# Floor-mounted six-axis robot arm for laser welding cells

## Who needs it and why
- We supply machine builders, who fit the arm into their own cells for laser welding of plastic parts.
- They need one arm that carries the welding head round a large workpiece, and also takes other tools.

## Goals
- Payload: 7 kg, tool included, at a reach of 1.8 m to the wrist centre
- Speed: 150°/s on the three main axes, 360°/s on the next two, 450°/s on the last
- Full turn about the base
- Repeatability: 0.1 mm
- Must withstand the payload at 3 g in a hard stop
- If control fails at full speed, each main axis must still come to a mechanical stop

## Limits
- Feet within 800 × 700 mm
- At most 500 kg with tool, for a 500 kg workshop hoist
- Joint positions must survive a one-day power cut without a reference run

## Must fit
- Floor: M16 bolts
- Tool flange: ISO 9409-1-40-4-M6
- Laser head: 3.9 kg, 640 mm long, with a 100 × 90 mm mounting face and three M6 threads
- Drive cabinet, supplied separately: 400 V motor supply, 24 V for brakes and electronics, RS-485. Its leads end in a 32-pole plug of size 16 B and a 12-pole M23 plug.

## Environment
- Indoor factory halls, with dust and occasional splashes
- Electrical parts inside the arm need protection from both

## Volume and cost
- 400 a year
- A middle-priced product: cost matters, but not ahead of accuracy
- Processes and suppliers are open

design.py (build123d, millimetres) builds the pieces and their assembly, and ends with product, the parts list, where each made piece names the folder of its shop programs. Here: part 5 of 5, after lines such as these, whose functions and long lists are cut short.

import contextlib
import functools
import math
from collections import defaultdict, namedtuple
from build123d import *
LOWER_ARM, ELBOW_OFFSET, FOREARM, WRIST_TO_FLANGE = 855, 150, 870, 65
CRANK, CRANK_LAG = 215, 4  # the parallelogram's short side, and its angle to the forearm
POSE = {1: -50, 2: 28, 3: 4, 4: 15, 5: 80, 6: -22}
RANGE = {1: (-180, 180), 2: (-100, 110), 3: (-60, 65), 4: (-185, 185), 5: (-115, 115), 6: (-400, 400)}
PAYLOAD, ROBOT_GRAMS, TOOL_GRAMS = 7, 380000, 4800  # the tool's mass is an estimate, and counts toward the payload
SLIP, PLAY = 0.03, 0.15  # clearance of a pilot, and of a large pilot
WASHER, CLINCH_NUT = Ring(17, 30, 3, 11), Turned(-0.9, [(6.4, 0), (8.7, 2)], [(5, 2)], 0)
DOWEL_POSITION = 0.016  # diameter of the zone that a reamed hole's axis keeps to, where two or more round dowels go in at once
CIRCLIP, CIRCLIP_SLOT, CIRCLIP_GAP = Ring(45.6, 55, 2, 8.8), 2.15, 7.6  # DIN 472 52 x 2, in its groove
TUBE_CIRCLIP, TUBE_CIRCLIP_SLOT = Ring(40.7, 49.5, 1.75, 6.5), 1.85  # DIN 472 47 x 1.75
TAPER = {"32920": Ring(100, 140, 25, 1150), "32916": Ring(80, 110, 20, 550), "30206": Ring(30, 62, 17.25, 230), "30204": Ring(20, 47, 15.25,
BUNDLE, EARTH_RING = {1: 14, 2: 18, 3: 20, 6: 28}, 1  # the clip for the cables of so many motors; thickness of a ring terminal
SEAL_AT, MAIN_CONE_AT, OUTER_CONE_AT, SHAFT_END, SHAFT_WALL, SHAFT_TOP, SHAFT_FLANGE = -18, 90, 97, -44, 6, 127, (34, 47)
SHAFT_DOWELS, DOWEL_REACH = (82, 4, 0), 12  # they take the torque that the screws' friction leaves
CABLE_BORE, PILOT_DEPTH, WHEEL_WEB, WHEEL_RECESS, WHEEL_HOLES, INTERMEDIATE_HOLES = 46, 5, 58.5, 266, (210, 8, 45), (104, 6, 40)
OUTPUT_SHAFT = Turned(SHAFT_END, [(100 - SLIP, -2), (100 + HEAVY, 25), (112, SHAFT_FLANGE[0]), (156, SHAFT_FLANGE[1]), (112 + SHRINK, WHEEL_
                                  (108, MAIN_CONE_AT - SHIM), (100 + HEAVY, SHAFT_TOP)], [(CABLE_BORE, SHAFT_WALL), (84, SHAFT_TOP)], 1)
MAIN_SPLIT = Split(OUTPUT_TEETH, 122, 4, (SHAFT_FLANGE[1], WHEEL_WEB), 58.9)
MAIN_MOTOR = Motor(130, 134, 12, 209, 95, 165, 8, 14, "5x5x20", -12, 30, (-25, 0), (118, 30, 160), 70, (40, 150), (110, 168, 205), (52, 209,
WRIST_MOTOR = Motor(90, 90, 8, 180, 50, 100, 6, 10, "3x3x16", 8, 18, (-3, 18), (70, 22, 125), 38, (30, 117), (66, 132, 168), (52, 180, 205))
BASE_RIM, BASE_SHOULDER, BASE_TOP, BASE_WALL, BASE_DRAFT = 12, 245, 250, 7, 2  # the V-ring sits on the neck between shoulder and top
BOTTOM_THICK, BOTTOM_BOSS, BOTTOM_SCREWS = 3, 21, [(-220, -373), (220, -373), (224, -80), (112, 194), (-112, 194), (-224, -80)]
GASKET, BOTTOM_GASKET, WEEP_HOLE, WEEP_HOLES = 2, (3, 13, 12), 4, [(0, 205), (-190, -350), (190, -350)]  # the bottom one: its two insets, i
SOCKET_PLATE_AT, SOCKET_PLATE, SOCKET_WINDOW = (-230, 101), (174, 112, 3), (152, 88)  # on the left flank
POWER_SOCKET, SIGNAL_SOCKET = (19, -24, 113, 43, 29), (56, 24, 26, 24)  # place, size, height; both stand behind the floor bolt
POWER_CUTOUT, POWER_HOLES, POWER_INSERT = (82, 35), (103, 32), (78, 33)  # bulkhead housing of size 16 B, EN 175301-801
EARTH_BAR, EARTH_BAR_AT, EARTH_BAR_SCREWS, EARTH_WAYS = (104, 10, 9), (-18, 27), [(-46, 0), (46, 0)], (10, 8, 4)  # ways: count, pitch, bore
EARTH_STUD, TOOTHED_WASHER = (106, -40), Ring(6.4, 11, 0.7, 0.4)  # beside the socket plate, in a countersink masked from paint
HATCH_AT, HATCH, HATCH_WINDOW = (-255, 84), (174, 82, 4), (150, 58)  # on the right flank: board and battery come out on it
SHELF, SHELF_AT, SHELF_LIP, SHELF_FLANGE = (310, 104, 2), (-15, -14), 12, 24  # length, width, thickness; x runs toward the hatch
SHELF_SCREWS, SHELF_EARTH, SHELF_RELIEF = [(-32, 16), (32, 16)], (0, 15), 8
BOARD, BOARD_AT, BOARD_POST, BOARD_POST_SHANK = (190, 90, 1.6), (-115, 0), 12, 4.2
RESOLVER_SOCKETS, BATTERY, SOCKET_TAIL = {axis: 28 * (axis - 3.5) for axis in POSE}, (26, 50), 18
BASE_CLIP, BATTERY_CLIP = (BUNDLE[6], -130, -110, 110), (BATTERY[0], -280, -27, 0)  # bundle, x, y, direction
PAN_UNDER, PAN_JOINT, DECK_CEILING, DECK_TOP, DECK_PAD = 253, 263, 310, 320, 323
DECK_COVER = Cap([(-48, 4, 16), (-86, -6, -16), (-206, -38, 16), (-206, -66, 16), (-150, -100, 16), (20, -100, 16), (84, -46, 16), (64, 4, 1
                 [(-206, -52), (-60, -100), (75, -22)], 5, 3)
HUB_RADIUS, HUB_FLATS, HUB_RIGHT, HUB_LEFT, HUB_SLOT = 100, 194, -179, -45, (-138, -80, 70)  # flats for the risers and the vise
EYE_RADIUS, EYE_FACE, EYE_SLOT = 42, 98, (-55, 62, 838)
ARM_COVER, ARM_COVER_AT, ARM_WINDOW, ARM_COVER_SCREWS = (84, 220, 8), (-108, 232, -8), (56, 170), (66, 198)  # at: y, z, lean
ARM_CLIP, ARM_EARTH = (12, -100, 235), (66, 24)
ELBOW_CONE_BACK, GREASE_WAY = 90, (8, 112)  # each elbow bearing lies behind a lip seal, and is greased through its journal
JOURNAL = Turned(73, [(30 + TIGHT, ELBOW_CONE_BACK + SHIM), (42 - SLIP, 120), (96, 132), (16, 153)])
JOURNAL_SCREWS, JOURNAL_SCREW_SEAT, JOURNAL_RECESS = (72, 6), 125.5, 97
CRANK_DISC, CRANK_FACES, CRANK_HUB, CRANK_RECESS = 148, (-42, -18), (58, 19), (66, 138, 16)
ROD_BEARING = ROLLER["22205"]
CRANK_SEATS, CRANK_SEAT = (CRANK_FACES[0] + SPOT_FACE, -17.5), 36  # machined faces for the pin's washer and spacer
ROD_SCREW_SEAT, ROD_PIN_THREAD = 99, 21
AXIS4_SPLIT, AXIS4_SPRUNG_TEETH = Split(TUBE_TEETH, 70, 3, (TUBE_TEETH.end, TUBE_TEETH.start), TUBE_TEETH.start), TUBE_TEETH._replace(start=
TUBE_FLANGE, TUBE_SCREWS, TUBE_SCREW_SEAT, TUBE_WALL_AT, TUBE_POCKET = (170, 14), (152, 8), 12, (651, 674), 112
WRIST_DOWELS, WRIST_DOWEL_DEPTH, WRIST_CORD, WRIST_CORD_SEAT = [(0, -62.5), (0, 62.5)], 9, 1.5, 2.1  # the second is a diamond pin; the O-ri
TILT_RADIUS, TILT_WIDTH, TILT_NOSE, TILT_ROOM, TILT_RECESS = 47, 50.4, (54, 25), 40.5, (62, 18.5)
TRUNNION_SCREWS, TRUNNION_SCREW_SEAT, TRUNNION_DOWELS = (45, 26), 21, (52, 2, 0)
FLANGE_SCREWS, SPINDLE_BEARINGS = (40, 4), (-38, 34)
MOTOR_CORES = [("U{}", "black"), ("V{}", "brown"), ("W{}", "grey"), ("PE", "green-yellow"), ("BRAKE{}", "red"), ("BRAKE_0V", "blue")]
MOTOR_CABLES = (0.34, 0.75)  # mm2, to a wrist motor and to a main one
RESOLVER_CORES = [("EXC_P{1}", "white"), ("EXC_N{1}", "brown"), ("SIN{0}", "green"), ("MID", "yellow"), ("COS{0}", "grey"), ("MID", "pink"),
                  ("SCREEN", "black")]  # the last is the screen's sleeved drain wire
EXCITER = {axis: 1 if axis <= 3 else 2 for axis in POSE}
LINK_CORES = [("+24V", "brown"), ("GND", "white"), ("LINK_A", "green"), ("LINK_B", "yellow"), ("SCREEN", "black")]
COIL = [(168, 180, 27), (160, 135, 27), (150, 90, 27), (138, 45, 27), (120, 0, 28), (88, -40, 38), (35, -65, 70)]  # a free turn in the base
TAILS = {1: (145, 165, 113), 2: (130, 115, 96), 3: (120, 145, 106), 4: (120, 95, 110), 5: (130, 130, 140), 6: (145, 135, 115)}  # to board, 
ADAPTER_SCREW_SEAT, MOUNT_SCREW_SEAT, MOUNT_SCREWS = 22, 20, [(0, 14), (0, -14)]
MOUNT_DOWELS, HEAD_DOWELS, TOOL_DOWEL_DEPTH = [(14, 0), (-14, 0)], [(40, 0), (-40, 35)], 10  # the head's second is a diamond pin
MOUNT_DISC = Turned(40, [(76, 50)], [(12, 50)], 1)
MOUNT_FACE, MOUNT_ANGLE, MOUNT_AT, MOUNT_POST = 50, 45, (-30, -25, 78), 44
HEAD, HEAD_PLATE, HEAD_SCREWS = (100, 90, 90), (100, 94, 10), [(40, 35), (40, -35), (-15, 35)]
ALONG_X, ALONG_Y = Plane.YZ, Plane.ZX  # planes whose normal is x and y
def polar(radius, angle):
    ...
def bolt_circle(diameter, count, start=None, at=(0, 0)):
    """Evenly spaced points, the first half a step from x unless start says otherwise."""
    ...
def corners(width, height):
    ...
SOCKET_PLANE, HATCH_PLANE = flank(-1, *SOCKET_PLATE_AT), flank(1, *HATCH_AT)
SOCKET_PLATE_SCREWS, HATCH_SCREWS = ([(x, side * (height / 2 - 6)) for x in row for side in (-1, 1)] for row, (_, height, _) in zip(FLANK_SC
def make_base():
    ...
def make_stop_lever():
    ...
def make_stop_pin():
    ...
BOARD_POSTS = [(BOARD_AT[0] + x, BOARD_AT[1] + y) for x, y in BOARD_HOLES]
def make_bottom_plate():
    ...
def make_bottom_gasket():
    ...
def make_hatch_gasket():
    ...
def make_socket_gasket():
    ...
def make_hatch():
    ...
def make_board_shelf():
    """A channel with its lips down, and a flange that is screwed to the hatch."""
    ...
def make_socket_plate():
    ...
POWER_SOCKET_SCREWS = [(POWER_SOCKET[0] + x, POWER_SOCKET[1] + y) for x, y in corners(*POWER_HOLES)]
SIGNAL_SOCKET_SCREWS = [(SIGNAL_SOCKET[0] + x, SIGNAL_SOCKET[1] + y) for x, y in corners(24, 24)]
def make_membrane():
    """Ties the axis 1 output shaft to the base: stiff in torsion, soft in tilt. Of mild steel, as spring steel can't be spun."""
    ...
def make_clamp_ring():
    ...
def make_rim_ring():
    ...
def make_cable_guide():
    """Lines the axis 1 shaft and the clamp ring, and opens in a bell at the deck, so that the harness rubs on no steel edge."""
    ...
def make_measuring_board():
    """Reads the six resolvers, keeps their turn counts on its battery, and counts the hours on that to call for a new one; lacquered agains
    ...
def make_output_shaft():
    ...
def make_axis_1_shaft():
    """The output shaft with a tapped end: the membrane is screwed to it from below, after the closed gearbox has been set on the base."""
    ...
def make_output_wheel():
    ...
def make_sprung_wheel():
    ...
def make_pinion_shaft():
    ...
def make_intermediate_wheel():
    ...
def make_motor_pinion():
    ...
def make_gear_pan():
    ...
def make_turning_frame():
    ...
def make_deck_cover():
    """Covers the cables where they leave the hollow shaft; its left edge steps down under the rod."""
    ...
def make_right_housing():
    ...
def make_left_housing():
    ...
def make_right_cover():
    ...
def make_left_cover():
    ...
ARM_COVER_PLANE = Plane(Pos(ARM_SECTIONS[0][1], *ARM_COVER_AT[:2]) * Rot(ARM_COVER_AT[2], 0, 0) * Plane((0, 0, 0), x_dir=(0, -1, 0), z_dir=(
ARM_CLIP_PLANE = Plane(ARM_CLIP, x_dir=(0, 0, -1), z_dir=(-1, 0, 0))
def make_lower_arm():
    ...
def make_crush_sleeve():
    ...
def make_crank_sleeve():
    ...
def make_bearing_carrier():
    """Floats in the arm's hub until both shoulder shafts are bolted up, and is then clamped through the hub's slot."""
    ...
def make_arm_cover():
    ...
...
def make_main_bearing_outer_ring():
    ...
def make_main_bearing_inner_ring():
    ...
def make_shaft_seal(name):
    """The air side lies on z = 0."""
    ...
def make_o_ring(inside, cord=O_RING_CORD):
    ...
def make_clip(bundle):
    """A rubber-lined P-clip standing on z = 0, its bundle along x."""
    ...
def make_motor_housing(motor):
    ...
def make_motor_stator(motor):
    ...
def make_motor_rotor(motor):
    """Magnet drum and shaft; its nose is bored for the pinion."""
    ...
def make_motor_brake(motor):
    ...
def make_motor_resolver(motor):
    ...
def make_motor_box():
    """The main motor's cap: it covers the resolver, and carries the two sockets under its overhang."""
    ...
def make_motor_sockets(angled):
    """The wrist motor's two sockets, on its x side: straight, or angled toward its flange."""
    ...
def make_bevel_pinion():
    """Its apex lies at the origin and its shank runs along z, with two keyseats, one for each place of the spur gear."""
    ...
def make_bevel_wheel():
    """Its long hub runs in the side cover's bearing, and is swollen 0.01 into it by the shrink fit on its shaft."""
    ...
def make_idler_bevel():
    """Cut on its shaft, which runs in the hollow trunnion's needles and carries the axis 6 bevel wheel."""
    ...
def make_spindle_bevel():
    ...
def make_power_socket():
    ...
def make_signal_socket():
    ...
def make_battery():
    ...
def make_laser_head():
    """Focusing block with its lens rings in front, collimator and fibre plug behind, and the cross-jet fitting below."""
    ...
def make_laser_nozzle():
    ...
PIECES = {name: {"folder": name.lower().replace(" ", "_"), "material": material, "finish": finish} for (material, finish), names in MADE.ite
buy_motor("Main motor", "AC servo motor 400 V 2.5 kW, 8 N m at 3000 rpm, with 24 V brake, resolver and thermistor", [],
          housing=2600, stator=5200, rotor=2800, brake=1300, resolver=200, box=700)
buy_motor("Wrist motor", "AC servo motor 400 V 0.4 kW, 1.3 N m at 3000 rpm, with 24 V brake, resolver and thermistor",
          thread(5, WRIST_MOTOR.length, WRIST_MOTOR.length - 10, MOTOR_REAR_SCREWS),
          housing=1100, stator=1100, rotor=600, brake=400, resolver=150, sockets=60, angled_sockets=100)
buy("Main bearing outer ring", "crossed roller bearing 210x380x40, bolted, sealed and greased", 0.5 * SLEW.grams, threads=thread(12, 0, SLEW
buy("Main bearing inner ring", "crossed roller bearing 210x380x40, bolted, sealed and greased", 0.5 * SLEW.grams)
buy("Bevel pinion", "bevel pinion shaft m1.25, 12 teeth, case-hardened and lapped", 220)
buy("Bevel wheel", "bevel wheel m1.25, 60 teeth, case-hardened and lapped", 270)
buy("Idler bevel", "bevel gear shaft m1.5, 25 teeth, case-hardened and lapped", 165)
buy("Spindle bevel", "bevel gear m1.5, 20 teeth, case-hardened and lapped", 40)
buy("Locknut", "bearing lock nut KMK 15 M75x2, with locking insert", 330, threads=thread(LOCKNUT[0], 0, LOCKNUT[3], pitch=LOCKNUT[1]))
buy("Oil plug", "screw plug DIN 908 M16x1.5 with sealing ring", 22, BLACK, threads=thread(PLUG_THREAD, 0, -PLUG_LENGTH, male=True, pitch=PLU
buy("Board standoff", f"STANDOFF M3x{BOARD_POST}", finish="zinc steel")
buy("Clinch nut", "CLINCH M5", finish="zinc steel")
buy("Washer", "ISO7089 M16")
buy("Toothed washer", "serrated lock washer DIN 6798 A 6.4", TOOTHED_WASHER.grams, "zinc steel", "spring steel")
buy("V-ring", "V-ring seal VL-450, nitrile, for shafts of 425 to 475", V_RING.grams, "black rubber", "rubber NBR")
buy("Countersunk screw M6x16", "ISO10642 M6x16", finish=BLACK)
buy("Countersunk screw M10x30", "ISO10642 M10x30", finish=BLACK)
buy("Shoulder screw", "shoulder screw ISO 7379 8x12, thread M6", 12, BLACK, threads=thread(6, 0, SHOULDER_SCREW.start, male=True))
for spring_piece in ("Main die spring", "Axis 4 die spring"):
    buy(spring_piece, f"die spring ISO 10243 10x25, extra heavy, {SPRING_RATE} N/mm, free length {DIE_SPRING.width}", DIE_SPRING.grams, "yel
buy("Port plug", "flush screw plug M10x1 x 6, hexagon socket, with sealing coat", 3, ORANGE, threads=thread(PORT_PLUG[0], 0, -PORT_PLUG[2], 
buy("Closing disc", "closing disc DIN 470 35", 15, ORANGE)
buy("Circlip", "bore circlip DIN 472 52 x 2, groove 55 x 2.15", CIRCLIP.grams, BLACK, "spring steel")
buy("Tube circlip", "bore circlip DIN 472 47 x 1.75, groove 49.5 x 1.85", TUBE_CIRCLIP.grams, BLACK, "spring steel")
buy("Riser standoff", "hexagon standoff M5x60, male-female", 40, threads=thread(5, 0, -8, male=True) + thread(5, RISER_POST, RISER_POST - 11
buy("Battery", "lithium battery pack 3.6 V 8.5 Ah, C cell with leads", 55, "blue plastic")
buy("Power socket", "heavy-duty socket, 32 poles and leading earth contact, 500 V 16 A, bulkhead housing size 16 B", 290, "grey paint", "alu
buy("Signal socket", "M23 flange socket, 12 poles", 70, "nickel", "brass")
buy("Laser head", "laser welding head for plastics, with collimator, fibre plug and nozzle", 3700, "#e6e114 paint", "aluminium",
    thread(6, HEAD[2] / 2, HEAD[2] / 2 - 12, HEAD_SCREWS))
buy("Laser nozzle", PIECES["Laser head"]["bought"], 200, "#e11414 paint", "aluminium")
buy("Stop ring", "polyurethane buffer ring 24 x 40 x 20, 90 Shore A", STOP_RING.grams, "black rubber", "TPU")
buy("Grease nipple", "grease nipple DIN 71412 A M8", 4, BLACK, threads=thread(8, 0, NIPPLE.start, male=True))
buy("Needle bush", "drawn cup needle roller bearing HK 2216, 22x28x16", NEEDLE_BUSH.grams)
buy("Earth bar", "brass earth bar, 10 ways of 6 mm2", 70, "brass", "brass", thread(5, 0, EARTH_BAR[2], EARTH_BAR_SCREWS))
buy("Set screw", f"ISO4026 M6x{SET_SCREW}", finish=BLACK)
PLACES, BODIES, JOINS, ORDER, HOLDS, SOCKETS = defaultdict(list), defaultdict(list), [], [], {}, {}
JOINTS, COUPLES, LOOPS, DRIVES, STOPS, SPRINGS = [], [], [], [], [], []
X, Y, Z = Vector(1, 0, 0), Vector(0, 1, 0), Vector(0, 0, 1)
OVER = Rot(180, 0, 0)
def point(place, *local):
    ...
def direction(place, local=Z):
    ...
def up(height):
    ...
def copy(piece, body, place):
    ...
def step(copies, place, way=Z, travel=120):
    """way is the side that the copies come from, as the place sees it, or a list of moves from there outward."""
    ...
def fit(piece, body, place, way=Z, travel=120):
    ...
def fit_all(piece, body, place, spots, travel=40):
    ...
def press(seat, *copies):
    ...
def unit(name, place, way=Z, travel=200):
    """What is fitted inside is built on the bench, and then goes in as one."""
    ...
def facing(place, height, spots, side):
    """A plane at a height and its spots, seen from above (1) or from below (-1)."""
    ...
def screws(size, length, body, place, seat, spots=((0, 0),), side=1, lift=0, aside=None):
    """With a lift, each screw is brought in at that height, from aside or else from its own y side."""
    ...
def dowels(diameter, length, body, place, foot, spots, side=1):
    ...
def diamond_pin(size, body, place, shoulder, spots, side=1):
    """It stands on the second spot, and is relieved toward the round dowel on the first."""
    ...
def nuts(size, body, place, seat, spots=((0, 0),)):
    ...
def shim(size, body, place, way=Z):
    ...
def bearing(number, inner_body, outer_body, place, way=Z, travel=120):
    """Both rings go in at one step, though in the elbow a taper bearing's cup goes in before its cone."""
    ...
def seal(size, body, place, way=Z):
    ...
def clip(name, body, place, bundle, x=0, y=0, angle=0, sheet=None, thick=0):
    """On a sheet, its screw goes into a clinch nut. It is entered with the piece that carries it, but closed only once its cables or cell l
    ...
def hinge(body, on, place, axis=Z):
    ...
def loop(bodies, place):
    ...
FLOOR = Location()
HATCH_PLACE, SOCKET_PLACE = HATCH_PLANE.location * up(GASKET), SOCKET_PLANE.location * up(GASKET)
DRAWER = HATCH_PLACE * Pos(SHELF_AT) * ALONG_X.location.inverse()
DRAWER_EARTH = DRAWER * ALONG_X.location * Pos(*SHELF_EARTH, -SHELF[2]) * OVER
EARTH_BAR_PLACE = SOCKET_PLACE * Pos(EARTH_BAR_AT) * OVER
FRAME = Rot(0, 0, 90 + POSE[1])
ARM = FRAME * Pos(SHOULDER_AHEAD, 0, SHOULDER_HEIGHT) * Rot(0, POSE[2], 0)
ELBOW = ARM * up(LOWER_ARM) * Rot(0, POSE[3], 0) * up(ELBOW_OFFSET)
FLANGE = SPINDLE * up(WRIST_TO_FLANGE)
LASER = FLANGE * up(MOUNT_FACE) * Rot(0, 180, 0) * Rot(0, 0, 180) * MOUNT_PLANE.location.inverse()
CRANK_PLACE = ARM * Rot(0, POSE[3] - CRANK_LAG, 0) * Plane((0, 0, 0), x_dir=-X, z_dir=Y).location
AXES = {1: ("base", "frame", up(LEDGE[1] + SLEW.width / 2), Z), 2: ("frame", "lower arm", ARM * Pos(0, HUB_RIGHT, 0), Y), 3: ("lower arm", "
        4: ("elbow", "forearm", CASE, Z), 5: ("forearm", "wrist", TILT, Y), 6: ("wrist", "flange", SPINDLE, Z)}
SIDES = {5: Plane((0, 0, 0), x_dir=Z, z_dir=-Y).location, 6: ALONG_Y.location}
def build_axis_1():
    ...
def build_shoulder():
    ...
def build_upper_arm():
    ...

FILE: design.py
def build_elbow():
    """The upper arm on its two journals, and the rod between crank and elbow housing."""
    journals = [ELBOW * up(-ELBOW_OFFSET) * side for side in SIDES.values()]
    rings = [bearing("30206", "elbow", "lower arm", place * up(ELBOW_CONE_BACK - TAPER["30206"].width)) for place in journals]
    press("Lower arm-1", *(seal("42x62", "lower arm", place * up(EYE_FACE) * OVER, -Z) for place in journals))
    with unit("upper arm", ARM):
        build_upper_arm()
    for hand, place, (cone, cup) in zip(("right", "left"), journals, rings):
        press("Lower arm-1", cup)
        with unit(f"{hand} journal", place, Z, 55):
            press(fit("Elbow journal", "elbow", place), cone)
            shim("30x42", "elbow", place * up(ELBOW_CONE_BACK), -Z)
            fit("Grease nipple", "elbow", place * up(JOURNAL.outside[-1][1]), Z, 15)
        screws(6, 16, "elbow", place, JOURNAL_SCREW_SEAT, bolt_circle(*JOURNAL_SCREWS))
    foot, head = CRANK_PLACE * Pos(CRANK, 0), ELBOW * ALONG_Y.location * Pos(ROD_PIN_AT)
    with unit("rod", ARM, -X):
        link = fit("Parallel rod", "rod", foot * Rot(0, 0, 90 - POSE[3] + CRANK_LAG))
        lower, upper = (bearing("22205", body, "rod", place * up(-ROD_BEARING.width / 2)) for body, place in (("crank", foot), ("elbow", head)))
        for place in (foot, head):
            JOINS.append([fit("Circlip", "rod", place * up(ROD_BEARING.width / 2), Z, 15), link, "snap"])
        fit("Crank spacer", "crank", foot, -Z)
    press(link, lower[1], upper[1])
    press(fit("Crank pin", "crank", foot, Z, 80), lower[0])
    fit("Washer", "crank", foot * up(CRANK_SEATS[0]) * OVER, Z, 28)
    nuts("M16", "crank", foot, CRANK_SEATS[0] - WASHER.width)
    spacer, pin = fit("Rod spacer", "elbow", head), fit("Rod pin", "elbow", head, -Z, 170)
    screws(12, 80, "elbow", head, ROD_SCREW_SEAT)
    press("Elbow housing-1", spacer, pin, fit("Closing disc", "elbow", head, -Z, 10))
    press(pin, upper[0])
    hinge("rod", "crank", foot)
    loop(("rod", "elbow"), head)

def build_connections():
    """Sockets, measuring board and battery in the base, and the covers that close over the harness."""
    wall, plate, hatch, floor = SOCKET_PLANE.location, SOCKET_PLACE, HATCH_PLACE, up(BASE_RIM - GASKET)
    fit("Hatch gasket", "base", HATCH_PLANE.location, Z, 10)
    fit("Socket gasket", "base", wall, Z, 10)
    with unit("drawer", hatch, Z, SHELF[0] + 10):
        shelf = fit("Board shelf", "base", DRAWER)
        press(shelf, *step([copy("Board standoff", "base", DRAWER * Pos(spot)) for spot in BOARD_POSTS], DRAWER, -Z, 20))
        fit("Hatch", "base", hatch)
        screws(4, 6, "base", DRAWER * ALONG_X.location, -SHELF[2], SHELF_SCREWS, -1)
        fit("Toothed washer", "base", DRAWER_EARTH, Z, 10)
        screws(6, 8, "base", DRAWER_EARTH, TOOTHED_WASHER.width + EARTH_RING)
        fit("Measuring board", "base", DRAWER * Pos(*BOARD_AT, BOARD_POST))
        screws(3, 8, "base", DRAWER, BOARD_POST + BOARD[2], BOARD_POSTS)
        holder = clip("battery", "base", DRAWER * up(SHELF[2]), *BATTERY_CLIP, shelf, SHELF[2])
        cell = Plane(HOLDS.pop("battery")["at"], x_dir=Y, z_dir=HATCH_PLANE.z_dir)
        JOINS.append([fit("Battery", "base", cell.location, -Z, 60), holder, "clamp"])
    screws(4, 12, "base", hatch, HATCH[2], HATCH_SCREWS)
    fit_all("Countersunk screw M6x16", "base", wall, [EARTH_STUD])
    fit_all("Toothed washer", "base", *facing(wall, -BASE_WALL, [EARTH_STUD], -1), 15)
    with unit("socket plate", plate, Z, 60):
        fit("Socket plate", "base", plate)
        for piece, size, spots in (("Power socket", 4, POWER_SOCKET_SCREWS), ("Signal socket", 3, SIGNAL_SOCKET_SCREWS)):
            fit(piece, "base", plate * up(SOCKET_PLATE[2]))
            screws(size, 8, "base", plate, SOCKET_PLATE[2] + 4, spots)
        fit("Earth bar", "base", EARTH_BAR_PLACE)
        screws(5, 12, "base", plate * Pos(EARTH_BAR_AT), SOCKET_PLATE[2], EARTH_BAR_SCREWS)
    screws(4, 12, "base", plate, SOCKET_PLATE[2], SOCKET_PLATE_SCREWS)
    nuts("M6", "base", wall, -BASE_WALL - TOOTHED_WASHER.width - EARTH_RING, [EARTH_STUD])
    screws(5, 8, "lower arm", ARM * ARM_CLIP_PLANE.location, EARTH_RING, [ARM_EARTH])
    fit("Bottom gasket", "base", floor, -Z, 20)
    with unit("bottom plate", FLOOR, -Z, 80):
        clip("base", "base", floor, *BASE_CLIP, fit("Bottom plate", "base", floor * up(-BOTTOM_THICK)), BOTTOM_THICK)
    screws(5, 16, "base", floor, -BOTTOM_THICK, BOTTOM_SCREWS, -1)
    fit("Deck cover", "frame", FRAME * up(DECK_PAD), [Z * 20, Y * -6, Z * 25, Y * -20, X * -450])
    screws(DECK_COVER.size, 8, "frame", FRAME, DECK_PAD + DECK_COVER.seat, DECK_COVER.screws, lift=45, aside=X * -450)
    fit("Arm cover", "lower arm", ARM * ARM_COVER_PLANE.location, Z, 30)
    screws(5, 16, "lower arm", ARM * ARM_COVER_PLANE.location, ARM_COVER[2], corners(*ARM_COVER_SCREWS))


def build_tool():
    press("Tool flange-1", *dowels(6, 16, "flange", FLANGE, -8, [(FLANGE_SCREWS[0] / 2, 0)]))
    fit("Tool adapter", "flange", FLANGE)
    screws(6, 30, "flange", FLANGE, ADAPTER_SCREW_SEAT, bolt_circle(*FLANGE_SCREWS))
    press("Tool adapter-1", *dowels(6, 28, "flange", FLANGE, MOUNT_DISC.start - 9, MOUNT_DOWELS))
    fit("Spacer disc", "flange", FLANGE)
    step([copy("Head bracket", "flange", LASER)], FLANGE)
    screws(6, 40, "flange", FLANGE, MOUNT_FACE + MOUNT_SCREW_SEAT, MOUNT_SCREWS)
    press("Head bracket-1", *dowels(6, 16, "flange", LASER, HEAD[2] / 2 + 8, HEAD_DOWELS[:1], -1), diamond_pin(6, "flange", LASER, HEAD[2] / 2, HEAD_DOWELS, -1))
    step([copy("Laser head", "flange", LASER), copy("Laser nozzle", "flange", LASER)], LASER, -Z)
    screws(6, 20, "flange", LASER, HEAD[2] / 2 + HEAD_PLATE[2], HEAD_SCREWS)


def build_robot():
    for axis, (on, moves, place, way) in AXES.items():
        hinge(moves, on, place, way)
        JOINTS[-1].update(name=f"axis {axis}", range=[end - POSE[axis] for end in RANGE[axis]])
    # The head's stem passes the forearm only if it lies along axis 5 while that tilts, and if the wrist is straight while axis 6 turns.
    JOINTS[-2]["after"], JOINTS[-1]["after"] = {"axis 6": 90 - POSE[6]}, {**{f"axis {k}": 0 for k in (1, 2, 3, 4)}, "axis 5": -POSE[5]}
    build_axis_1()
    build_shoulder()
    build_elbow()
    build_connections()
    build_tool()


# ======================================================================================================================
# Harness
# ======================================================================================================================
# The cabinet, with the six drives, the brake relays and the two-channel stop circuit that cuts them, is a product of its own,
#   and so is the laser with its fibre and air hose. The brakes are released by hand at the cabinet, not by buttons on the base
# Power socket: drive n feeds motor n with three phases at 400 V (5 A, 9 at peak, on axes 1 to 3; 1.2 A on the wrist axes),
#   and its brake relay gives 24 V DC (0.8 A, 0.4 A), on contacts 5n-4 to 5n. Each motor has one screened 600 V torsion cable in a PUR jacket.
#   The gland of the motor's plug seals on the jacket and clamps the screen all round; in the base the jackets end just behind the socket.
# Earth comes in on the socket's leading contact, which bonds its housing, and goes to the bar on the socket plate. There each motor's earth core and screen
#   share a twin ferrule, and one wire each earths the base, the lower arm and the drawer. Frame and elbow housing are earthed through their motors' unpainted seats.
# Signal socket: 24 V DC, 0.1 A, and the RS-485 pair, to J7 of the measuring board. The 3.6 V battery on J8, behind a fuse and a diode,
#   runs processor and exciter when that fails, so that motor turns are still counted.
# J1 to J6 of the board excite resolver n (2 V, 20 mA) and read it and its motor's thermistor, through one screened torsion cable each.
#   Their screens end on the board's frame earth, and so by its standoffs on the bare shelf. The drawer's earth screw bites into that, and is tapped into the hatch.
def mouth(on, by, place, **more):
    return {"on": on, "by": by, "at": point(place), "out": direction(place), **more}


def breakout(place, at, along):
    return {"at": point(place, *at), "along": direction(place, Vector(along).normalized())}


def harnesses():
    """The harness is threaded from the base upward, and the motors' plug housings go on afterwards. Its loop in the base lets the drawer come out."""
    insert = SOCKET_PLACE * Pos(*POWER_SOCKET[:2], SOCKET_PLATE[2] - SOCKET_TAIL) * OVER
    ends = {"power": mouth("Socket plate-1", "heavy-duty 32", insert, drawn="Power socket-1", amps=16),
            "earth contact": mouth("Power socket-1", "ferrule", insert * Pos(POWER_INSERT[0] / 2 - 4, 0)),
            "earth bar": mouth("Earth bar-1", "ferrule", EARTH_BAR_PLACE * up(EARTH_BAR[2]), row=direction(EARTH_BAR_PLACE, X), pitch=EARTH_WAYS[1]),
            "jackets": {"by": "strip", **breakout(FLOOR, (-114, -213, 58), (0.6, 1, -0.4))}}
    contacts, ways = (f"power.{k}" for k in range(1, 33)), (f"earth bar.{k + 1}" for k in range(EARTH_WAYS[0]))
    wires, cables = [], []
    for axis in AXES:
        main, sockets = axis <= 3, SOCKETS[axis]
        ends[f"motor {axis}"] = mouth(sockets["on"], "M23 6" if main else "M17 6", sockets["power"], keyed="coded insert", fitted_in_place=True)
        ends[f"resolver {axis}"] = mouth(sockets["on"], "M12 12", sockets["signal"], keyed="numbered sleeve", fitted_in_place=True)
        ends[f"board {axis}"] = {"board": "Measuring board-1", "ref": f"J{axis}", "out": list(Y), "keyed": "numbered sleeve"}
        cores = []
        for pin, (net, colour) in enumerate(MOTOR_CORES, 1):
            core, size = str(len(wires) + 1), MOTOR_CABLES[main]
            amps = (0.8 if main else 0.4) if pin > 4 else 0 if net == "PE" else 5 if main else 1.2
            wires.append([net.format(axis), next(ways if net == "PE" else contacts), f"jackets.{core}", f"{size} mm2 flex 600 V {colour}", amps])
            cores.append([net.format(axis), core, str(pin), colour, amps])
        cables.append({"kind": f"{len(cores)}x{size} screened robot cable, 600 V, PUR jacket", "from": "jackets", "to": f"motor {axis}", "cores": cores})
        cables.append({"kind": "9x0.14 screened robot cable, twisted pairs", "d": 5.4, "from": f"board {axis}", "to": f"resolver {axis}",
                       "cores": [[net.format(axis, EXCITER[axis]), str(pin), str(pin), colour, 0.02] for pin, (net, colour) in enumerate(RESOLVER_CORES, 1)]})
    studs = (("base earth", "Toothed washer-2", 6, 2.5, SOCKET_PLANE.location * Pos(*EARTH_STUD, -BASE_WALL - TOOTHED_WASHER.width) * Rot(0, 180, 90)),
             ("arm earth", "Lower arm-1", 5, 1, ARM * ARM_CLIP_PLANE.location * Pos(ARM_EARTH) * Rot(0, 0, -160)),
             ("drawer earth", "Toothed washer-1", 6, 2.5, DRAWER_EARTH * up(TOOTHED_WASHER.width) * Rot(0, 0, -35)))
    for name, on, stud, size, place in studs:
        ends[name] = {"on": on, "by": f"ring M{stud}", "at": point(place), "out": direction(place, X), "row": direction(place)}
        wires.append(["PE", next(ways), f"{name}.1", f"{size} mm2 flex 600 V green-yellow", 0])
    wires.append(["PE", "earth contact.1", next(ways), "2.5 mm2 flex 600 V green-yellow", 0])

    def braid(*via):
        return {"via": list(via), "cover": "braid"}

    holds = {**HOLDS, "axis 1": breakout(FRAME, (-300, 190, 345), (-0.7, -0.7, 0.4)), "axis 2": breakout(FRAME, (-115, -385, 342), (-0.6, -1, 0.1)),
             "axis 3": breakout(FRAME, (-100, 208, 342), (-0.7, 1, 0)), "axis 4": breakout(ELBOW, (30, -85, 62), (0.2, -0.6, -1)),
             "pack": breakout(ELBOW, (-240, 125, 75), (-1, -0.3, -0.1)), "drawer": breakout(FLOOR, (123, -110, 70), Y),
             "sockets": breakout(FLOOR, (-140, -235, 75), (1, 0.6, -0.4))}
    coil = [[*polar(radius, angle), z] for radius, angle, z in COIL]
    runs = [["earth bar", 170, "base earth"], ["earth contact", 125, "earth bar"], ["earth bar", 105, "sockets"], ["arm", 120, "arm earth"], ["drawer", 210, "drawer earth"],
            braid("drawer", 600, [150, -55, 60], [195, -95, 35], [150, -185, 25], [-45, -205, 25], "base"),
            braid("power", 95, "sockets", 40, "jackets", 120, "base"), braid("base", 1095, *coil, [0, 0, 140], [0, 0, 260], "trunk"),
            braid("trunk", 170, "right", 212, point(FRAME, 140, -255, 333), point(FRAME, 138, -305, 362), "right cover", 215, point(FRAME, -50, -345, 335), "axis 2"),
            braid("trunk", 235, point(FRAME, 110, -115, 332), "front", 250, point(FRAME, 150, 140, 345), "left cover", 205, point(FRAME, -35, 176, 345), "axis 3"),
            braid("left cover", 235, point(FRAME, -40, 172, 332), "left", 170, point(FRAME, -240, 205, 335), "axis 1"),
            braid("trunk", 135, "riser", 635, point(ARM, 0, -108, 0), "arm", 855, point(ARM, 10, 0, 680), point(ARM, 20, 40, 850), point(ELBOW, 30, 82, -70), "barrel"),
            braid("barrel", 260, point(ELBOW, 24, 0, 105), "axis 4"), braid("barrel", 145, "case", 200, "pack")]
    for axis, (to_board, to_resolver, to_motor) in TAILS.items():
        fork = f"axis {axis}" if axis <= 4 else "pack"
        runs += [[f"board {axis}", to_board, "drawer"], [fork, to_resolver, f"resolver {axis}"], [fork, to_motor, f"motor {axis}"]]
    link = {"socket": mouth("Socket plate-1", "M23 12", SOCKET_PLACE * Pos(*SIGNAL_SOCKET[:2], SOCKET_PLATE[2] - SOCKET_TAIL) * OVER, drawn="Signal socket-1"),
            "board": {"board": "Measuring board-1", "ref": "J7", "out": direction(DRAWER, -X)}}
    cell = {"cell": mouth("Battery-1", "lead", PLACES["Battery"][0] * up(BATTERY[1] / 2), row=list(Y), pitch=3),
            "board": {"board": "Measuring board-1", "ref": "J8", "out": direction(DRAWER, -X)}}
    return [{"name": "Manipulator", "after": "@socket plate", "ends": ends, "holds": holds, "runs": runs, "wires": wires, "cables": cables},
            {"name": "Measuring link", "after": "@socket plate", "ends": link, "runs": [["socket", 490, [-150, -250, 85], [-135, -130, 70], [-55, -130, 70], [-35, -225, 75], "board"]],
             "cables": [{"kind": "5x0.25 screened cable, twisted pairs", "d": 5.3, "from": "socket", "to": "board",
                         "cores": [[net, str(pin), str(pin), colour, 0.1] for pin, (net, colour) in enumerate(LINK_CORES, 1)]}]},
            {"name": "Battery lead", "after": "Battery-1", "ends": cell, "runs": [["cell", 50, "board"]],
             "wires": [["VBAT", "cell.1", "board.1", "AWG24 red", 0.15], ["GND", "cell.2", "board.2", "AWG24 black", 0.15]]}]


def tolerances():
    """Round dowels that go in together have holes of close position to their joint's face and pilot; the membrane's are reamed with the set screwed together."""
    def holes(spots, faces, on=Plane.XY, pilot=None):
        """faces: the level of each joint face, and the way from it into the metal; pilot: its radius, and a level on it."""
        close = {"features": [{"at": point(on.location, x, y, level + 3 * way), "position": DOWEL_POSITION} for x, y in spots for level, way in faces]}
        if pilot:
            close["datums"] = [point(on.location, *polar(pilot[0] - 3, 45), faces[0][0]), point(on.location, *polar(pilot[0], 45), pilot[1])]
        return close

    shaft, trunnion, floor = bolt_circle(*SHAFT_DOWELS), bolt_circle(*TRUNNION_DOWELS), TILT_RECESS[1]
    spigot = OUTPUT_SHAFT.outside[0][0]
    return {"Output shaft": holes(shaft, [(SHAFT_END, 1)], pilot=(spigot / 2, SHAFT_END + PILOT_DEPTH / 2)),
            "Lower arm": holes(shaft, [(HUB_RIGHT + PILOT_DEPTH, 1)], ALONG_Y, ((spigot + SLIP) / 2, HUB_RIGHT + PILOT_DEPTH / 2)),
            "Crank": holes(shaft, [(CRANK_HUB[1] - PILOT_DEPTH, -1)], pilot=((spigot + SLIP) / 2, CRANK_HUB[1] - PILOT_DEPTH / 2)),
            "Tilt housing": holes(trunnion, [(floor, -1), (-floor, 1)], ALONG_Y),
            "Trunnion": holes(trunnion, [(floor, 1)]),
            "Hollow trunnion": holes(trunnion, [(floor, 1)]),
            "Tool adapter": holes(MOUNT_DOWELS, [(MOUNT_DISC.start, -1)]),
            "Spacer disc": holes(MOUNT_DOWELS, [(MOUNT_DISC.start, 1)]),
            "Head bracket": holes(MOUNT_DOWELS, [(0, -1)], MOUNT_PLANE),
            "together": [["Axis 1 shaft", "Membrane"], ["Axis 1 shaft", "Clamp ring"], ["Membrane", "Clamp ring"]]}


def placed(piece, shape):
    return [place * shape for place in PLACES[piece]]


if __name__ == "__main__":
    build_robot()
    assembly = Compound(children=[
        *placed("Base", make_base()),  # Base
        *placed("Membrane", make_membrane()),  # Membrane
        *placed("Gear pan", make_gear_pan()),  # Gear pan
        *placed("Output shaft", make_output_shaft()),  # Output shaft
        *placed("Output wheel", make_output_wheel()),  # Output wheel
        *placed("Clamp ring", make_clamp_ring()),  # Clamp ring
        *placed("Pinion shaft", make_pinion_shaft()),  # Pinion shaft
        *placed("Intermediate wheel", make_intermediate_wheel()),  # Intermediate wheel
        *placed("Turning frame", make_turning_frame()),  # Turning frame
        *placed("Right housing", make_right_housing()),  # Right housing
        *placed("Left housing", make_left_housing()),  # Left housing
        *placed("Motor pinion", make_motor_pinion()),  # Motor pinion
        *placed("Lower arm", make_lower_arm()),  # Lower arm
        *placed("Crank", make_crank()),  # Crank
        *placed("Right cover", make_right_cover()),  # Right cover
        *placed("Left cover", make_left_cover()),  # Left cover
        *placed("Elbow housing", make_elbow_housing()),  # Elbow housing
        *placed("Tube spindle", make_tube_spindle()),  # Tube spindle
        *placed("Axis 4 pinion shaft", make_axis_4_pinion_shaft()),  # Axis 4 pinion shaft
        *placed("Axis 4 wheel", make_axis_4_wheel()),  # Axis 4 wheel
        *placed("Tube wheel", make_tube_wheel()),  # Tube wheel
        *placed("Forearm tube", make_forearm_tube()),  # Forearm tube
        *placed("Outer shaft", make_outer_shaft()),  # Outer shaft
        *placed("Outer shaft gear", make_outer_shaft_gear()),  # Outer shaft gear
        *placed("Wrist fork", make_wrist_fork()),  # Wrist fork
        *placed("Pinion holder", make_pinion_holder()),  # Pinion holder
        *placed("Tilt housing", make_tilt_housing()),  # Tilt housing
        *placed("Tool flange", make_tool_flange()),  # Tool flange
        *placed("Trunnion", make_trunnion()),  # Trunnion
        *placed("Wrist cover", make_wrist_cover()),  # Wrist cover
        *placed("Hollow trunnion", make_hollow_trunnion()),  # Hollow trunnion
        *placed("Cheek ring", make_cheek_ring()),  # Cheek ring
        *placed("Inner shaft", make_inner_shaft()),  # Inner shaft
        *placed("Wrist gear", make_wrist_gear()),  # Wrist gear
        *placed("Axis 5 wheel", make_axis_5_wheel()),  # Axis 5 wheel
        *placed("Axis 6 wheel", make_axis_6_wheel()),  # Axis 6 wheel
        *placed("Motor flange", make_motor_flange()),  # Motor flange
        *placed("Long pinion", make_long_pinion()),  # Long pinion
        *placed("Axis 4 cap", make_axis_4_cap()),  # Axis 4 cap
        *placed("Axis 4 plate", make_axis_4_plate()),  # Axis 4 plate
        *placed("Short pinion", make_short_pinion()),  # Short pinion
        *placed("Pack plate", make_pack_plate()),  # Pack plate
        *placed("Pack cover", make_pack_cover()),  # Pack cover
        *placed("Elbow journal", make_elbow_journal()),  # Elbow journal
        *placed("Parallel rod", make_parallel_rod()),  # Parallel rod
        *placed("Crank spacer", make_crank_spacer()),  # Crank spacer
        *placed("Rod spacer", make_rod_spacer()),  # Rod spacer
        *placed("Crank pin", make_crank_pin()),  # Crank pin
        *placed("Rod pin", make_rod_pin()),  # Rod pin
        *placed("Board shelf", make_board_shelf()),  # Board shelf
        *placed("Hatch", make_hatch()),  # Hatch
        *placed("Measuring board", make_measuring_board()),  # Measuring board
        *placed("Socket plate", make_socket_plate()),  # Socket plate
        *placed("Bottom plate", make_bottom_plate()),  # Bottom plate
        *placed("Deck cover", make_deck_cover()),  # Deck cover
        *placed("Arm cover", make_arm_cover()),  # Arm cover
        *placed("Tool adapter", make_tool_adapter()),  # Tool adapter
        *placed("Spacer disc", make_spacer_disc()),  # Spacer disc
        *placed("Head bracket", make_head_bracket()),  # Head bracket
        *placed("Axis 1 shaft", make_axis_1_shaft()),  # Axis 1 shaft
        *placed("Sprung wheel", make_sprung_wheel()),  # Sprung wheel
        *placed("Axis 4 sprung wheel", make_axis_4_sprung_wheel()),  # Axis 4 sprung wheel
        *placed("Cone spacer", make_cone_spacer()),  # Cone spacer
        *placed("Rim ring", make_rim_ring()),  # Rim ring
        *placed("Crush sleeve", make_crush_sleeve()),  # Crush sleeve
        *placed("Crank sleeve", make_crank_sleeve()),  # Crank sleeve
        *placed("Hatch gasket", make_hatch_gasket()),  # Hatch gasket
        *placed("Socket gasket", make_socket_gasket()),  # Socket gasket
        *placed("Bottom gasket", make_bottom_gasket()),  # Bottom gasket
        *placed("Cable guide", make_cable_guide()),  # Cable guide
        *placed("Stop lever", make_stop_lever()),  # Stop lever
        *placed("Stop pin", make_stop_pin()),  # Stop pin
        *placed("Main bearing outer ring", make_main_bearing_outer_ring()),  # Main bearing outer ring
        *placed("Main bearing inner ring", make_main_bearing_inner_ring()),  # Main bearing inner ring
        *placed("V-ring", make_v_ring()),  # V-ring
        *placed("Main die spring", make_die_spring(MAIN_SPLIT)),  # Main die spring
        *placed("Axis 4 die spring", make_die_spring(AXIS4_SPLIT)),  # Axis 4 die spring
        *placed("Shoulder screw", make_shoulder_screw()),  # Shoulder screw
        *placed("Port plug", make_port_plug()),  # Port plug
        *placed("Closing disc", make_closing_disc()),  # Closing disc
        *placed("Oil plug", make_oil_plug()),  # Oil plug
        *placed("Main motor housing", make_motor_housing(MAIN_MOTOR)),  # Main motor housing
        *placed("Main motor stator", make_motor_stator(MAIN_MOTOR)),  # Main motor stator
        *placed("Main motor brake", make_motor_brake(MAIN_MOTOR)),  # Main motor brake
        *placed("Main motor resolver", make_motor_resolver(MAIN_MOTOR)),  # Main motor resolver
        *placed("Main motor box", make_motor_box()),  # Main motor box
        *placed("Main motor rotor", make_motor_rotor(MAIN_MOTOR)),  # Main motor rotor
        *placed("Riser standoff", make_riser_standoff()),  # Riser standoff
        *placed("Locknut", make_locknut()),  # Locknut
        *placed("Bevel pinion", make_bevel_pinion()),  # Bevel pinion
        *placed("Set screw", make_set_screw()),  # Set screw
        *placed("Spindle bevel", make_spindle_bevel()),  # Spindle bevel
        *placed("Idler bevel", make_idler_bevel()),  # Idler bevel
        *placed("Bevel wheel", make_bevel_wheel()),  # Bevel wheel
        *placed("Wrist motor housing", make_motor_housing(WRIST_MOTOR)),  # Wrist motor housing
        *placed("Wrist motor stator", make_motor_stator(WRIST_MOTOR)),  # Wrist motor stator
        *placed("Wrist motor brake", make_motor_brake(WRIST_MOTOR)),  # Wrist motor brake
        *placed("Wrist motor resolver", make_motor_resolver(WRIST_MOTOR)),  # Wrist motor resolver
        *placed("Wrist motor angled sockets", make_motor_sockets(angled=True)),  # Wrist motor angled sockets
        *placed("Wrist motor rotor", make_motor_rotor(WRIST_MOTOR)),  # Wrist motor rotor
        *placed("Wrist motor sockets", make_motor_sockets(angled=False)),  # Wrist motor sockets
        *placed("Stop ring", make_stop_ring()),  # Stop ring
        *placed("Grease nipple", make_grease_nipple()),  # Grease nipple
        *placed("Needle bush", make_needle_bush()),  # Needle bush
        *placed("Earth bar", make_earth_bar()),  # Earth bar
        *placed("Circlip", make_circlip(CIRCLIP)),  # Circlip
        *placed("Tube circlip", make_circlip(TUBE_CIRCLIP)),  # Tube circlip
        *placed("Washer", make_washer()),  # Washer
        *placed("Toothed washer", make_toothed_washer()),  # Toothed washer
        *placed("Board standoff", make_board_standoff()),  # Board standoff
        *placed("Clinch nut", make_clinch_nut()),  # Clinch nut
        *placed("Battery", make_battery()),  # Battery
        *placed("Power socket", make_power_socket()),  # Power socket
        *placed("Signal socket", make_signal_socket()),  # Signal socket
        *placed("Laser head", make_laser_head()),  # Laser head
        *placed("Laser nozzle", make_laser_nozzle()),  # Laser nozzle
        *placed("Bearing carrier", make_bearing_carrier()),  # Bearing carrier
        *placed("Bearing 5902 inner ring", make_inner_ring("5902")),  # Bearing 5902 inner ring
        *placed("Bearing 5902 outer ring", make_outer_ring("5902")),  # Bearing 5902 outer ring
        *placed("Bearing 6001 inner ring", make_inner_ring("6001")),  # Bearing 6001 inner ring
        *placed("Bearing 6001 outer ring", make_outer_ring("6001")),  # Bearing 6001 outer ring
        *placed("Bearing 6004 inner ring", make_inner_ring("6004")),  # Bearing 6004 inner ring
        *placed("Bearing 6004 outer ring", make_outer_ring("6004")),  # Bearing 6004 outer ring
        *placed("Bearing 6005 inner ring", make_inner_ring("6005")),  # Bearing 6005 inner ring
        *placed("Bearing 6005 outer ring", make_outer_ring("6005")),  # Bearing 6005 outer ring
        *placed("Bearing 6007 inner ring", make_inner_ring("6007")),  # Bearing 6007 inner ring
        *placed("Bearing 6007 outer ring", make_outer_ring("6007")),  # Bearing 6007 outer ring
        *placed("Bearing 6010 inner ring", make_inner_ring("6010")),  # Bearing 6010 inner ring
        *placed("Bearing 6010 outer ring", make_outer_ring("6010")),  # Bearing 6010 outer ring
        *placed("Bearing 6804 inner ring", make_inner_ring("6804")),  # Bearing 6804 inner ring
        *placed("Bearing 6804 outer ring", make_outer_ring("6804")),  # Bearing 6804 outer ring
        *placed("Bearing 6807 inner ring", make_inner_ring("6807")),  # Bearing 6807 inner ring
        *placed("Bearing 6807 outer ring", make_outer_ring("6807")),  # Bearing 6807 outer ring
        *placed("Bearing 6901 inner ring", make_inner_ring("6901")),  # Bearing 6901 inner ring
        *placed("Bearing 6901 outer ring", make_outer_ring("6901")),  # Bearing 6901 outer ring
        *placed("Bearing 6902 inner ring", make_inner_ring("6902")),  # Bearing 6902 inner ring
        *placed("Bearing 6902 outer ring", make_outer_ring("6902")),  # Bearing 6902 outer ring
        *placed("Bearing 6907 inner ring", make_inner_ring("6907")),  # Bearing 6907 inner ring
        *placed("Bearing 6907 outer ring", make_outer_ring("6907")),  # Bearing 6907 outer ring
        *placed("Bearing 22205 inner ring", make_inner_ring("22205")),  # Bearing 22205 inner ring
        *placed("Bearing 22205 outer ring", make_outer_ring("22205")),  # Bearing 22205 outer ring
        *placed("Bearing 30204 inner ring", make_inner_ring("30204")),  # Bearing 30204 inner ring
        *placed("Bearing 30204 outer ring", make_outer_ring("30204")),  # Bearing 30204 outer ring
        *placed("Bearing 30206 inner ring", make_inner_ring("30206")),  # Bearing 30206 inner ring
        *placed("Bearing 30206 outer ring", make_outer_ring("30206")),  # Bearing 30206 outer ring
        *placed("Bearing 32916 inner ring", make_inner_ring("32916")),  # Bearing 32916 inner ring
        *placed("Bearing 32916 outer ring", make_outer_ring("32916")),  # Bearing 32916 outer ring
        *placed("Bearing 32920 inner ring", make_inner_ring("32920")),  # Bearing 32920 inner ring
        *placed("Bearing 32920 outer ring", make_outer_ring("32920")),  # Bearing 32920 outer ring
        *placed("Shaft seal 12x30", make_shaft_seal("12x30")),  # Shaft seal 12x30
        *placed("Shaft seal 25x42", make_shaft_seal("25x42")),  # Shaft seal 25x42
        *placed("Shaft seal 37x47", make_shaft_seal("37x47")),  # Shaft seal 37x47
        *placed("Shaft seal 42x62", make_shaft_seal("42x62")),  # Shaft seal 42x62
        *placed("Shaft seal 100x120", make_shaft_seal("100x120")),  # Shaft seal 100x120
        *placed("Shaft seal 100x120x8", make_shaft_seal("100x120x8")),  # Shaft seal 100x120x8
        *placed("O-ring 55x2", make_o_ring(55)),  # O-ring 55x2
        *placed("O-ring 100x2", make_o_ring(100)),  # O-ring 100x2

        *placed("O-ring 112x1.5", make_o_ring(TUBE_POCKET, WRIST_CORD)),  # O-ring 112x1.5
        *placed("Shim 20x28", make_shim("20x28")),  # Shim 20x28
        *placed("Shim 30x42", make_shim("30x42")),  # Shim 30x42
        *placed("Shim 35x45", make_shim("35x45")),  # Shim 35x45
        *placed("Shim 80x85", make_shim("80x85")),  # Shim 80x85
        *placed("Shim 100x120", make_shim("100x120")),  # Shim 100x120
        *placed("Cable clip 14", make_clip(14)),  # Cable clip 14
        *placed("Cable clip 18", make_clip(18)),  # Cable clip 18
        *placed("Cable clip 20", make_clip(20)),  # Cable clip 20
        *placed("Cable clip 26", make_clip(26)),  # Cable clip 26
        *placed("Cable clip 28", make_clip(28)),  # Cable clip 28
        *placed("Key 3x3x16", make_key("3x3x16")),  # Key 3x3x16
        *placed("Key 4x4x10", make_key("4x4x10")),  # Key 4x4x10
        *placed("Key 4x4x16", make_key("4x4x16")),  # Key 4x4x16
        *placed("Key 5x5x20", make_key("5x5x20")),  # Key 5x5x20
        *placed("Key 6x6x22", make_key("6x6x22")),  # Key 6x6x22
        *placed("Key 10x8x32", make_key("10x8x32")),  # Key 10x8x32
        *placed("Dowel 4x12", make_dowel(4, 12)),  # Dowel 4x12
        *placed("Dowel 6x16", make_dowel(6, 16)),  # Dowel 6x16
        *placed("Dowel 6x28", make_dowel(6, 28)),  # Dowel 6x28
        *placed("Dowel 8x20", make_dowel(8, 20)),  # Dowel 8x20
        *placed("Dowel 8x24", make_dowel(8, 24)),  # Dowel 8x24
        *placed("Diamond pin 6", make_diamond_pin(6)),  # Diamond pin 6
        *placed("Diamond pin 8", make_diamond_pin(8)),  # Diamond pin 8
        *placed("Nut M6", make_nut("M6")),  # Nut M6
        *placed("Nut M10", make_nut("M10")),  # Nut M10
        *placed("Nut M16", make_nut("M16")),  # Nut M16
        *placed("Screw M3x8", make_screw(3, 8)),  # Screw M3x8
        *placed("Screw M4x6", make_screw(4, 6)),  # Screw M4x6
        *placed("Screw M4x8", make_screw(4, 8)),  # Screw M4x8
        *placed("Screw M4x10", make_screw(4, 10)),  # Screw M4x10
        *placed("Screw M4x12", make_screw(4, 12)),  # Screw M4x12
        *placed("Screw M5x8", make_screw(5, 8)),  # Screw M5x8
        *placed("Screw M5x10", make_screw(5, 10)),  # Screw M5x10
        *placed("Screw M5x12", make_screw(5, 12)),  # Screw M5x12
        *placed("Screw M5x14", make_screw(5, 14)),  # Screw M5x14
        *placed("Screw M5x16", make_screw(5, 16)),  # Screw M5x16
        *placed("Screw M5x25", make_screw(5, 25)),  # Screw M5x25
        *placed("Screw M6x8", make_screw(6, 8)),  # Screw M6x8
        *placed("Screw M6x16", make_screw(6, 16)),  # Screw M6x16
        *placed("Screw M6x20", make_screw(6, 20)),  # Screw M6x20
        *placed("Screw M6x25", make_screw(6, 25)),  # Screw M6x25
        *placed("Screw M6x30", make_screw(6, 30)),  # Screw M6x30
        *placed("Screw M6x40", make_screw(6, 40)),  # Screw M6x40
        *placed("Screw M6x60", make_screw(6, 60)),  # Screw M6x60
        *placed("Screw M8x25", make_screw(8, 25)),  # Screw M8x25
        *placed("Screw M8x40", make_screw(8, 40)),  # Screw M8x40
        *placed("Screw M8x55", make_screw(8, 55)),  # Screw M8x55
        *placed("Screw M10x25", make_screw(10, 25)),  # Screw M10x25
        *placed("Screw M10x35", make_screw(10, 35)),  # Screw M10x35
        *placed("Screw M10x70", make_screw(10, 70)),  # Screw M10x70
        *placed("Screw M12x45", make_screw(12, 45)),  # Screw M12x45
        *placed("Screw M12x60", make_screw(12, 60)),  # Screw M12x60
        *placed("Screw M12x80", make_screw(12, 80)),  # Screw M12x80
        *placed("Countersunk screw M6x16", make_countersunk_screw(6, 16)),  # Countersunk screw M6x16
        *placed("Countersunk screw M10x30", make_countersunk_screw(10, 30)),  # Countersunk screw M10x30
    ])

    product = {
        "name": "Six-axis industrial robot arm with parallel rod and laser welding head",
        "yearly": 400,
        "pieces": PIECES,
        "bodies": dict(BODIES),
        "joins": JOINS,
        "joints": JOINTS,
        "stops": STOPS,
        "springs": SPRINGS,
        "followers": [{"joint": "stop lever", "between": ["Stop lever-1", "Gear pan-1"], "pushed": True}],
        "loops": LOOPS,
        "couples": COUPLES,
        "drives": DRIVES,
        "tools": [{"on": "Tool flange-1", "at": point(FLANGE), "payload_kg": PAYLOAD}],
        "harnesses": harnesses(),
        "tolerances": tolerances(),
        "order": ORDER,
        "show": [
            {"move": {"axis 1": 50, "axis 2": -28, "axis 3": -15, "axis 4": -15, "axis 5": -40, "axis 6": 22}, "seconds": 1.5},
            {"move": {"axis 1": 95, "axis 2": 10, "axis 3": 5, "axis 4": -45, "axis 5": -10, "axis 6": 90}, "seconds": 1.5},
            {"move": {"axis 1": 25, "axis 2": 18, "axis 3": -10, "axis 4": 20, "axis 5": -20, "axis 6": -60}, "seconds": 2, "steady": True},
            {"move": {"axis 1": -20, "axis 2": -35, "axis 3": -25, "axis 4": 90, "axis 5": -125, "axis 6": 150}, "seconds": 1.5},
            {"move": {f"axis {axis}": 0 for axis in AXES}, "seconds": 1.5},
        ],
        "stands": False,
        "mounted": ["Base-1"],  # by three M16 floor bolts, which belong to the site
        "spec": {"grams": ROBOT_GRAMS + TOOL_GRAMS, "mates": [["Tool flange-1", f"PCD {FLANGE_SCREWS[0]}"]],
                 "loads": [{"on": "Tool flange-1", "newtons": 30 * PAYLOAD, "way": [0, 0, -1], "at": point(FLANGE)}]},  # the payload at 3 g
    }
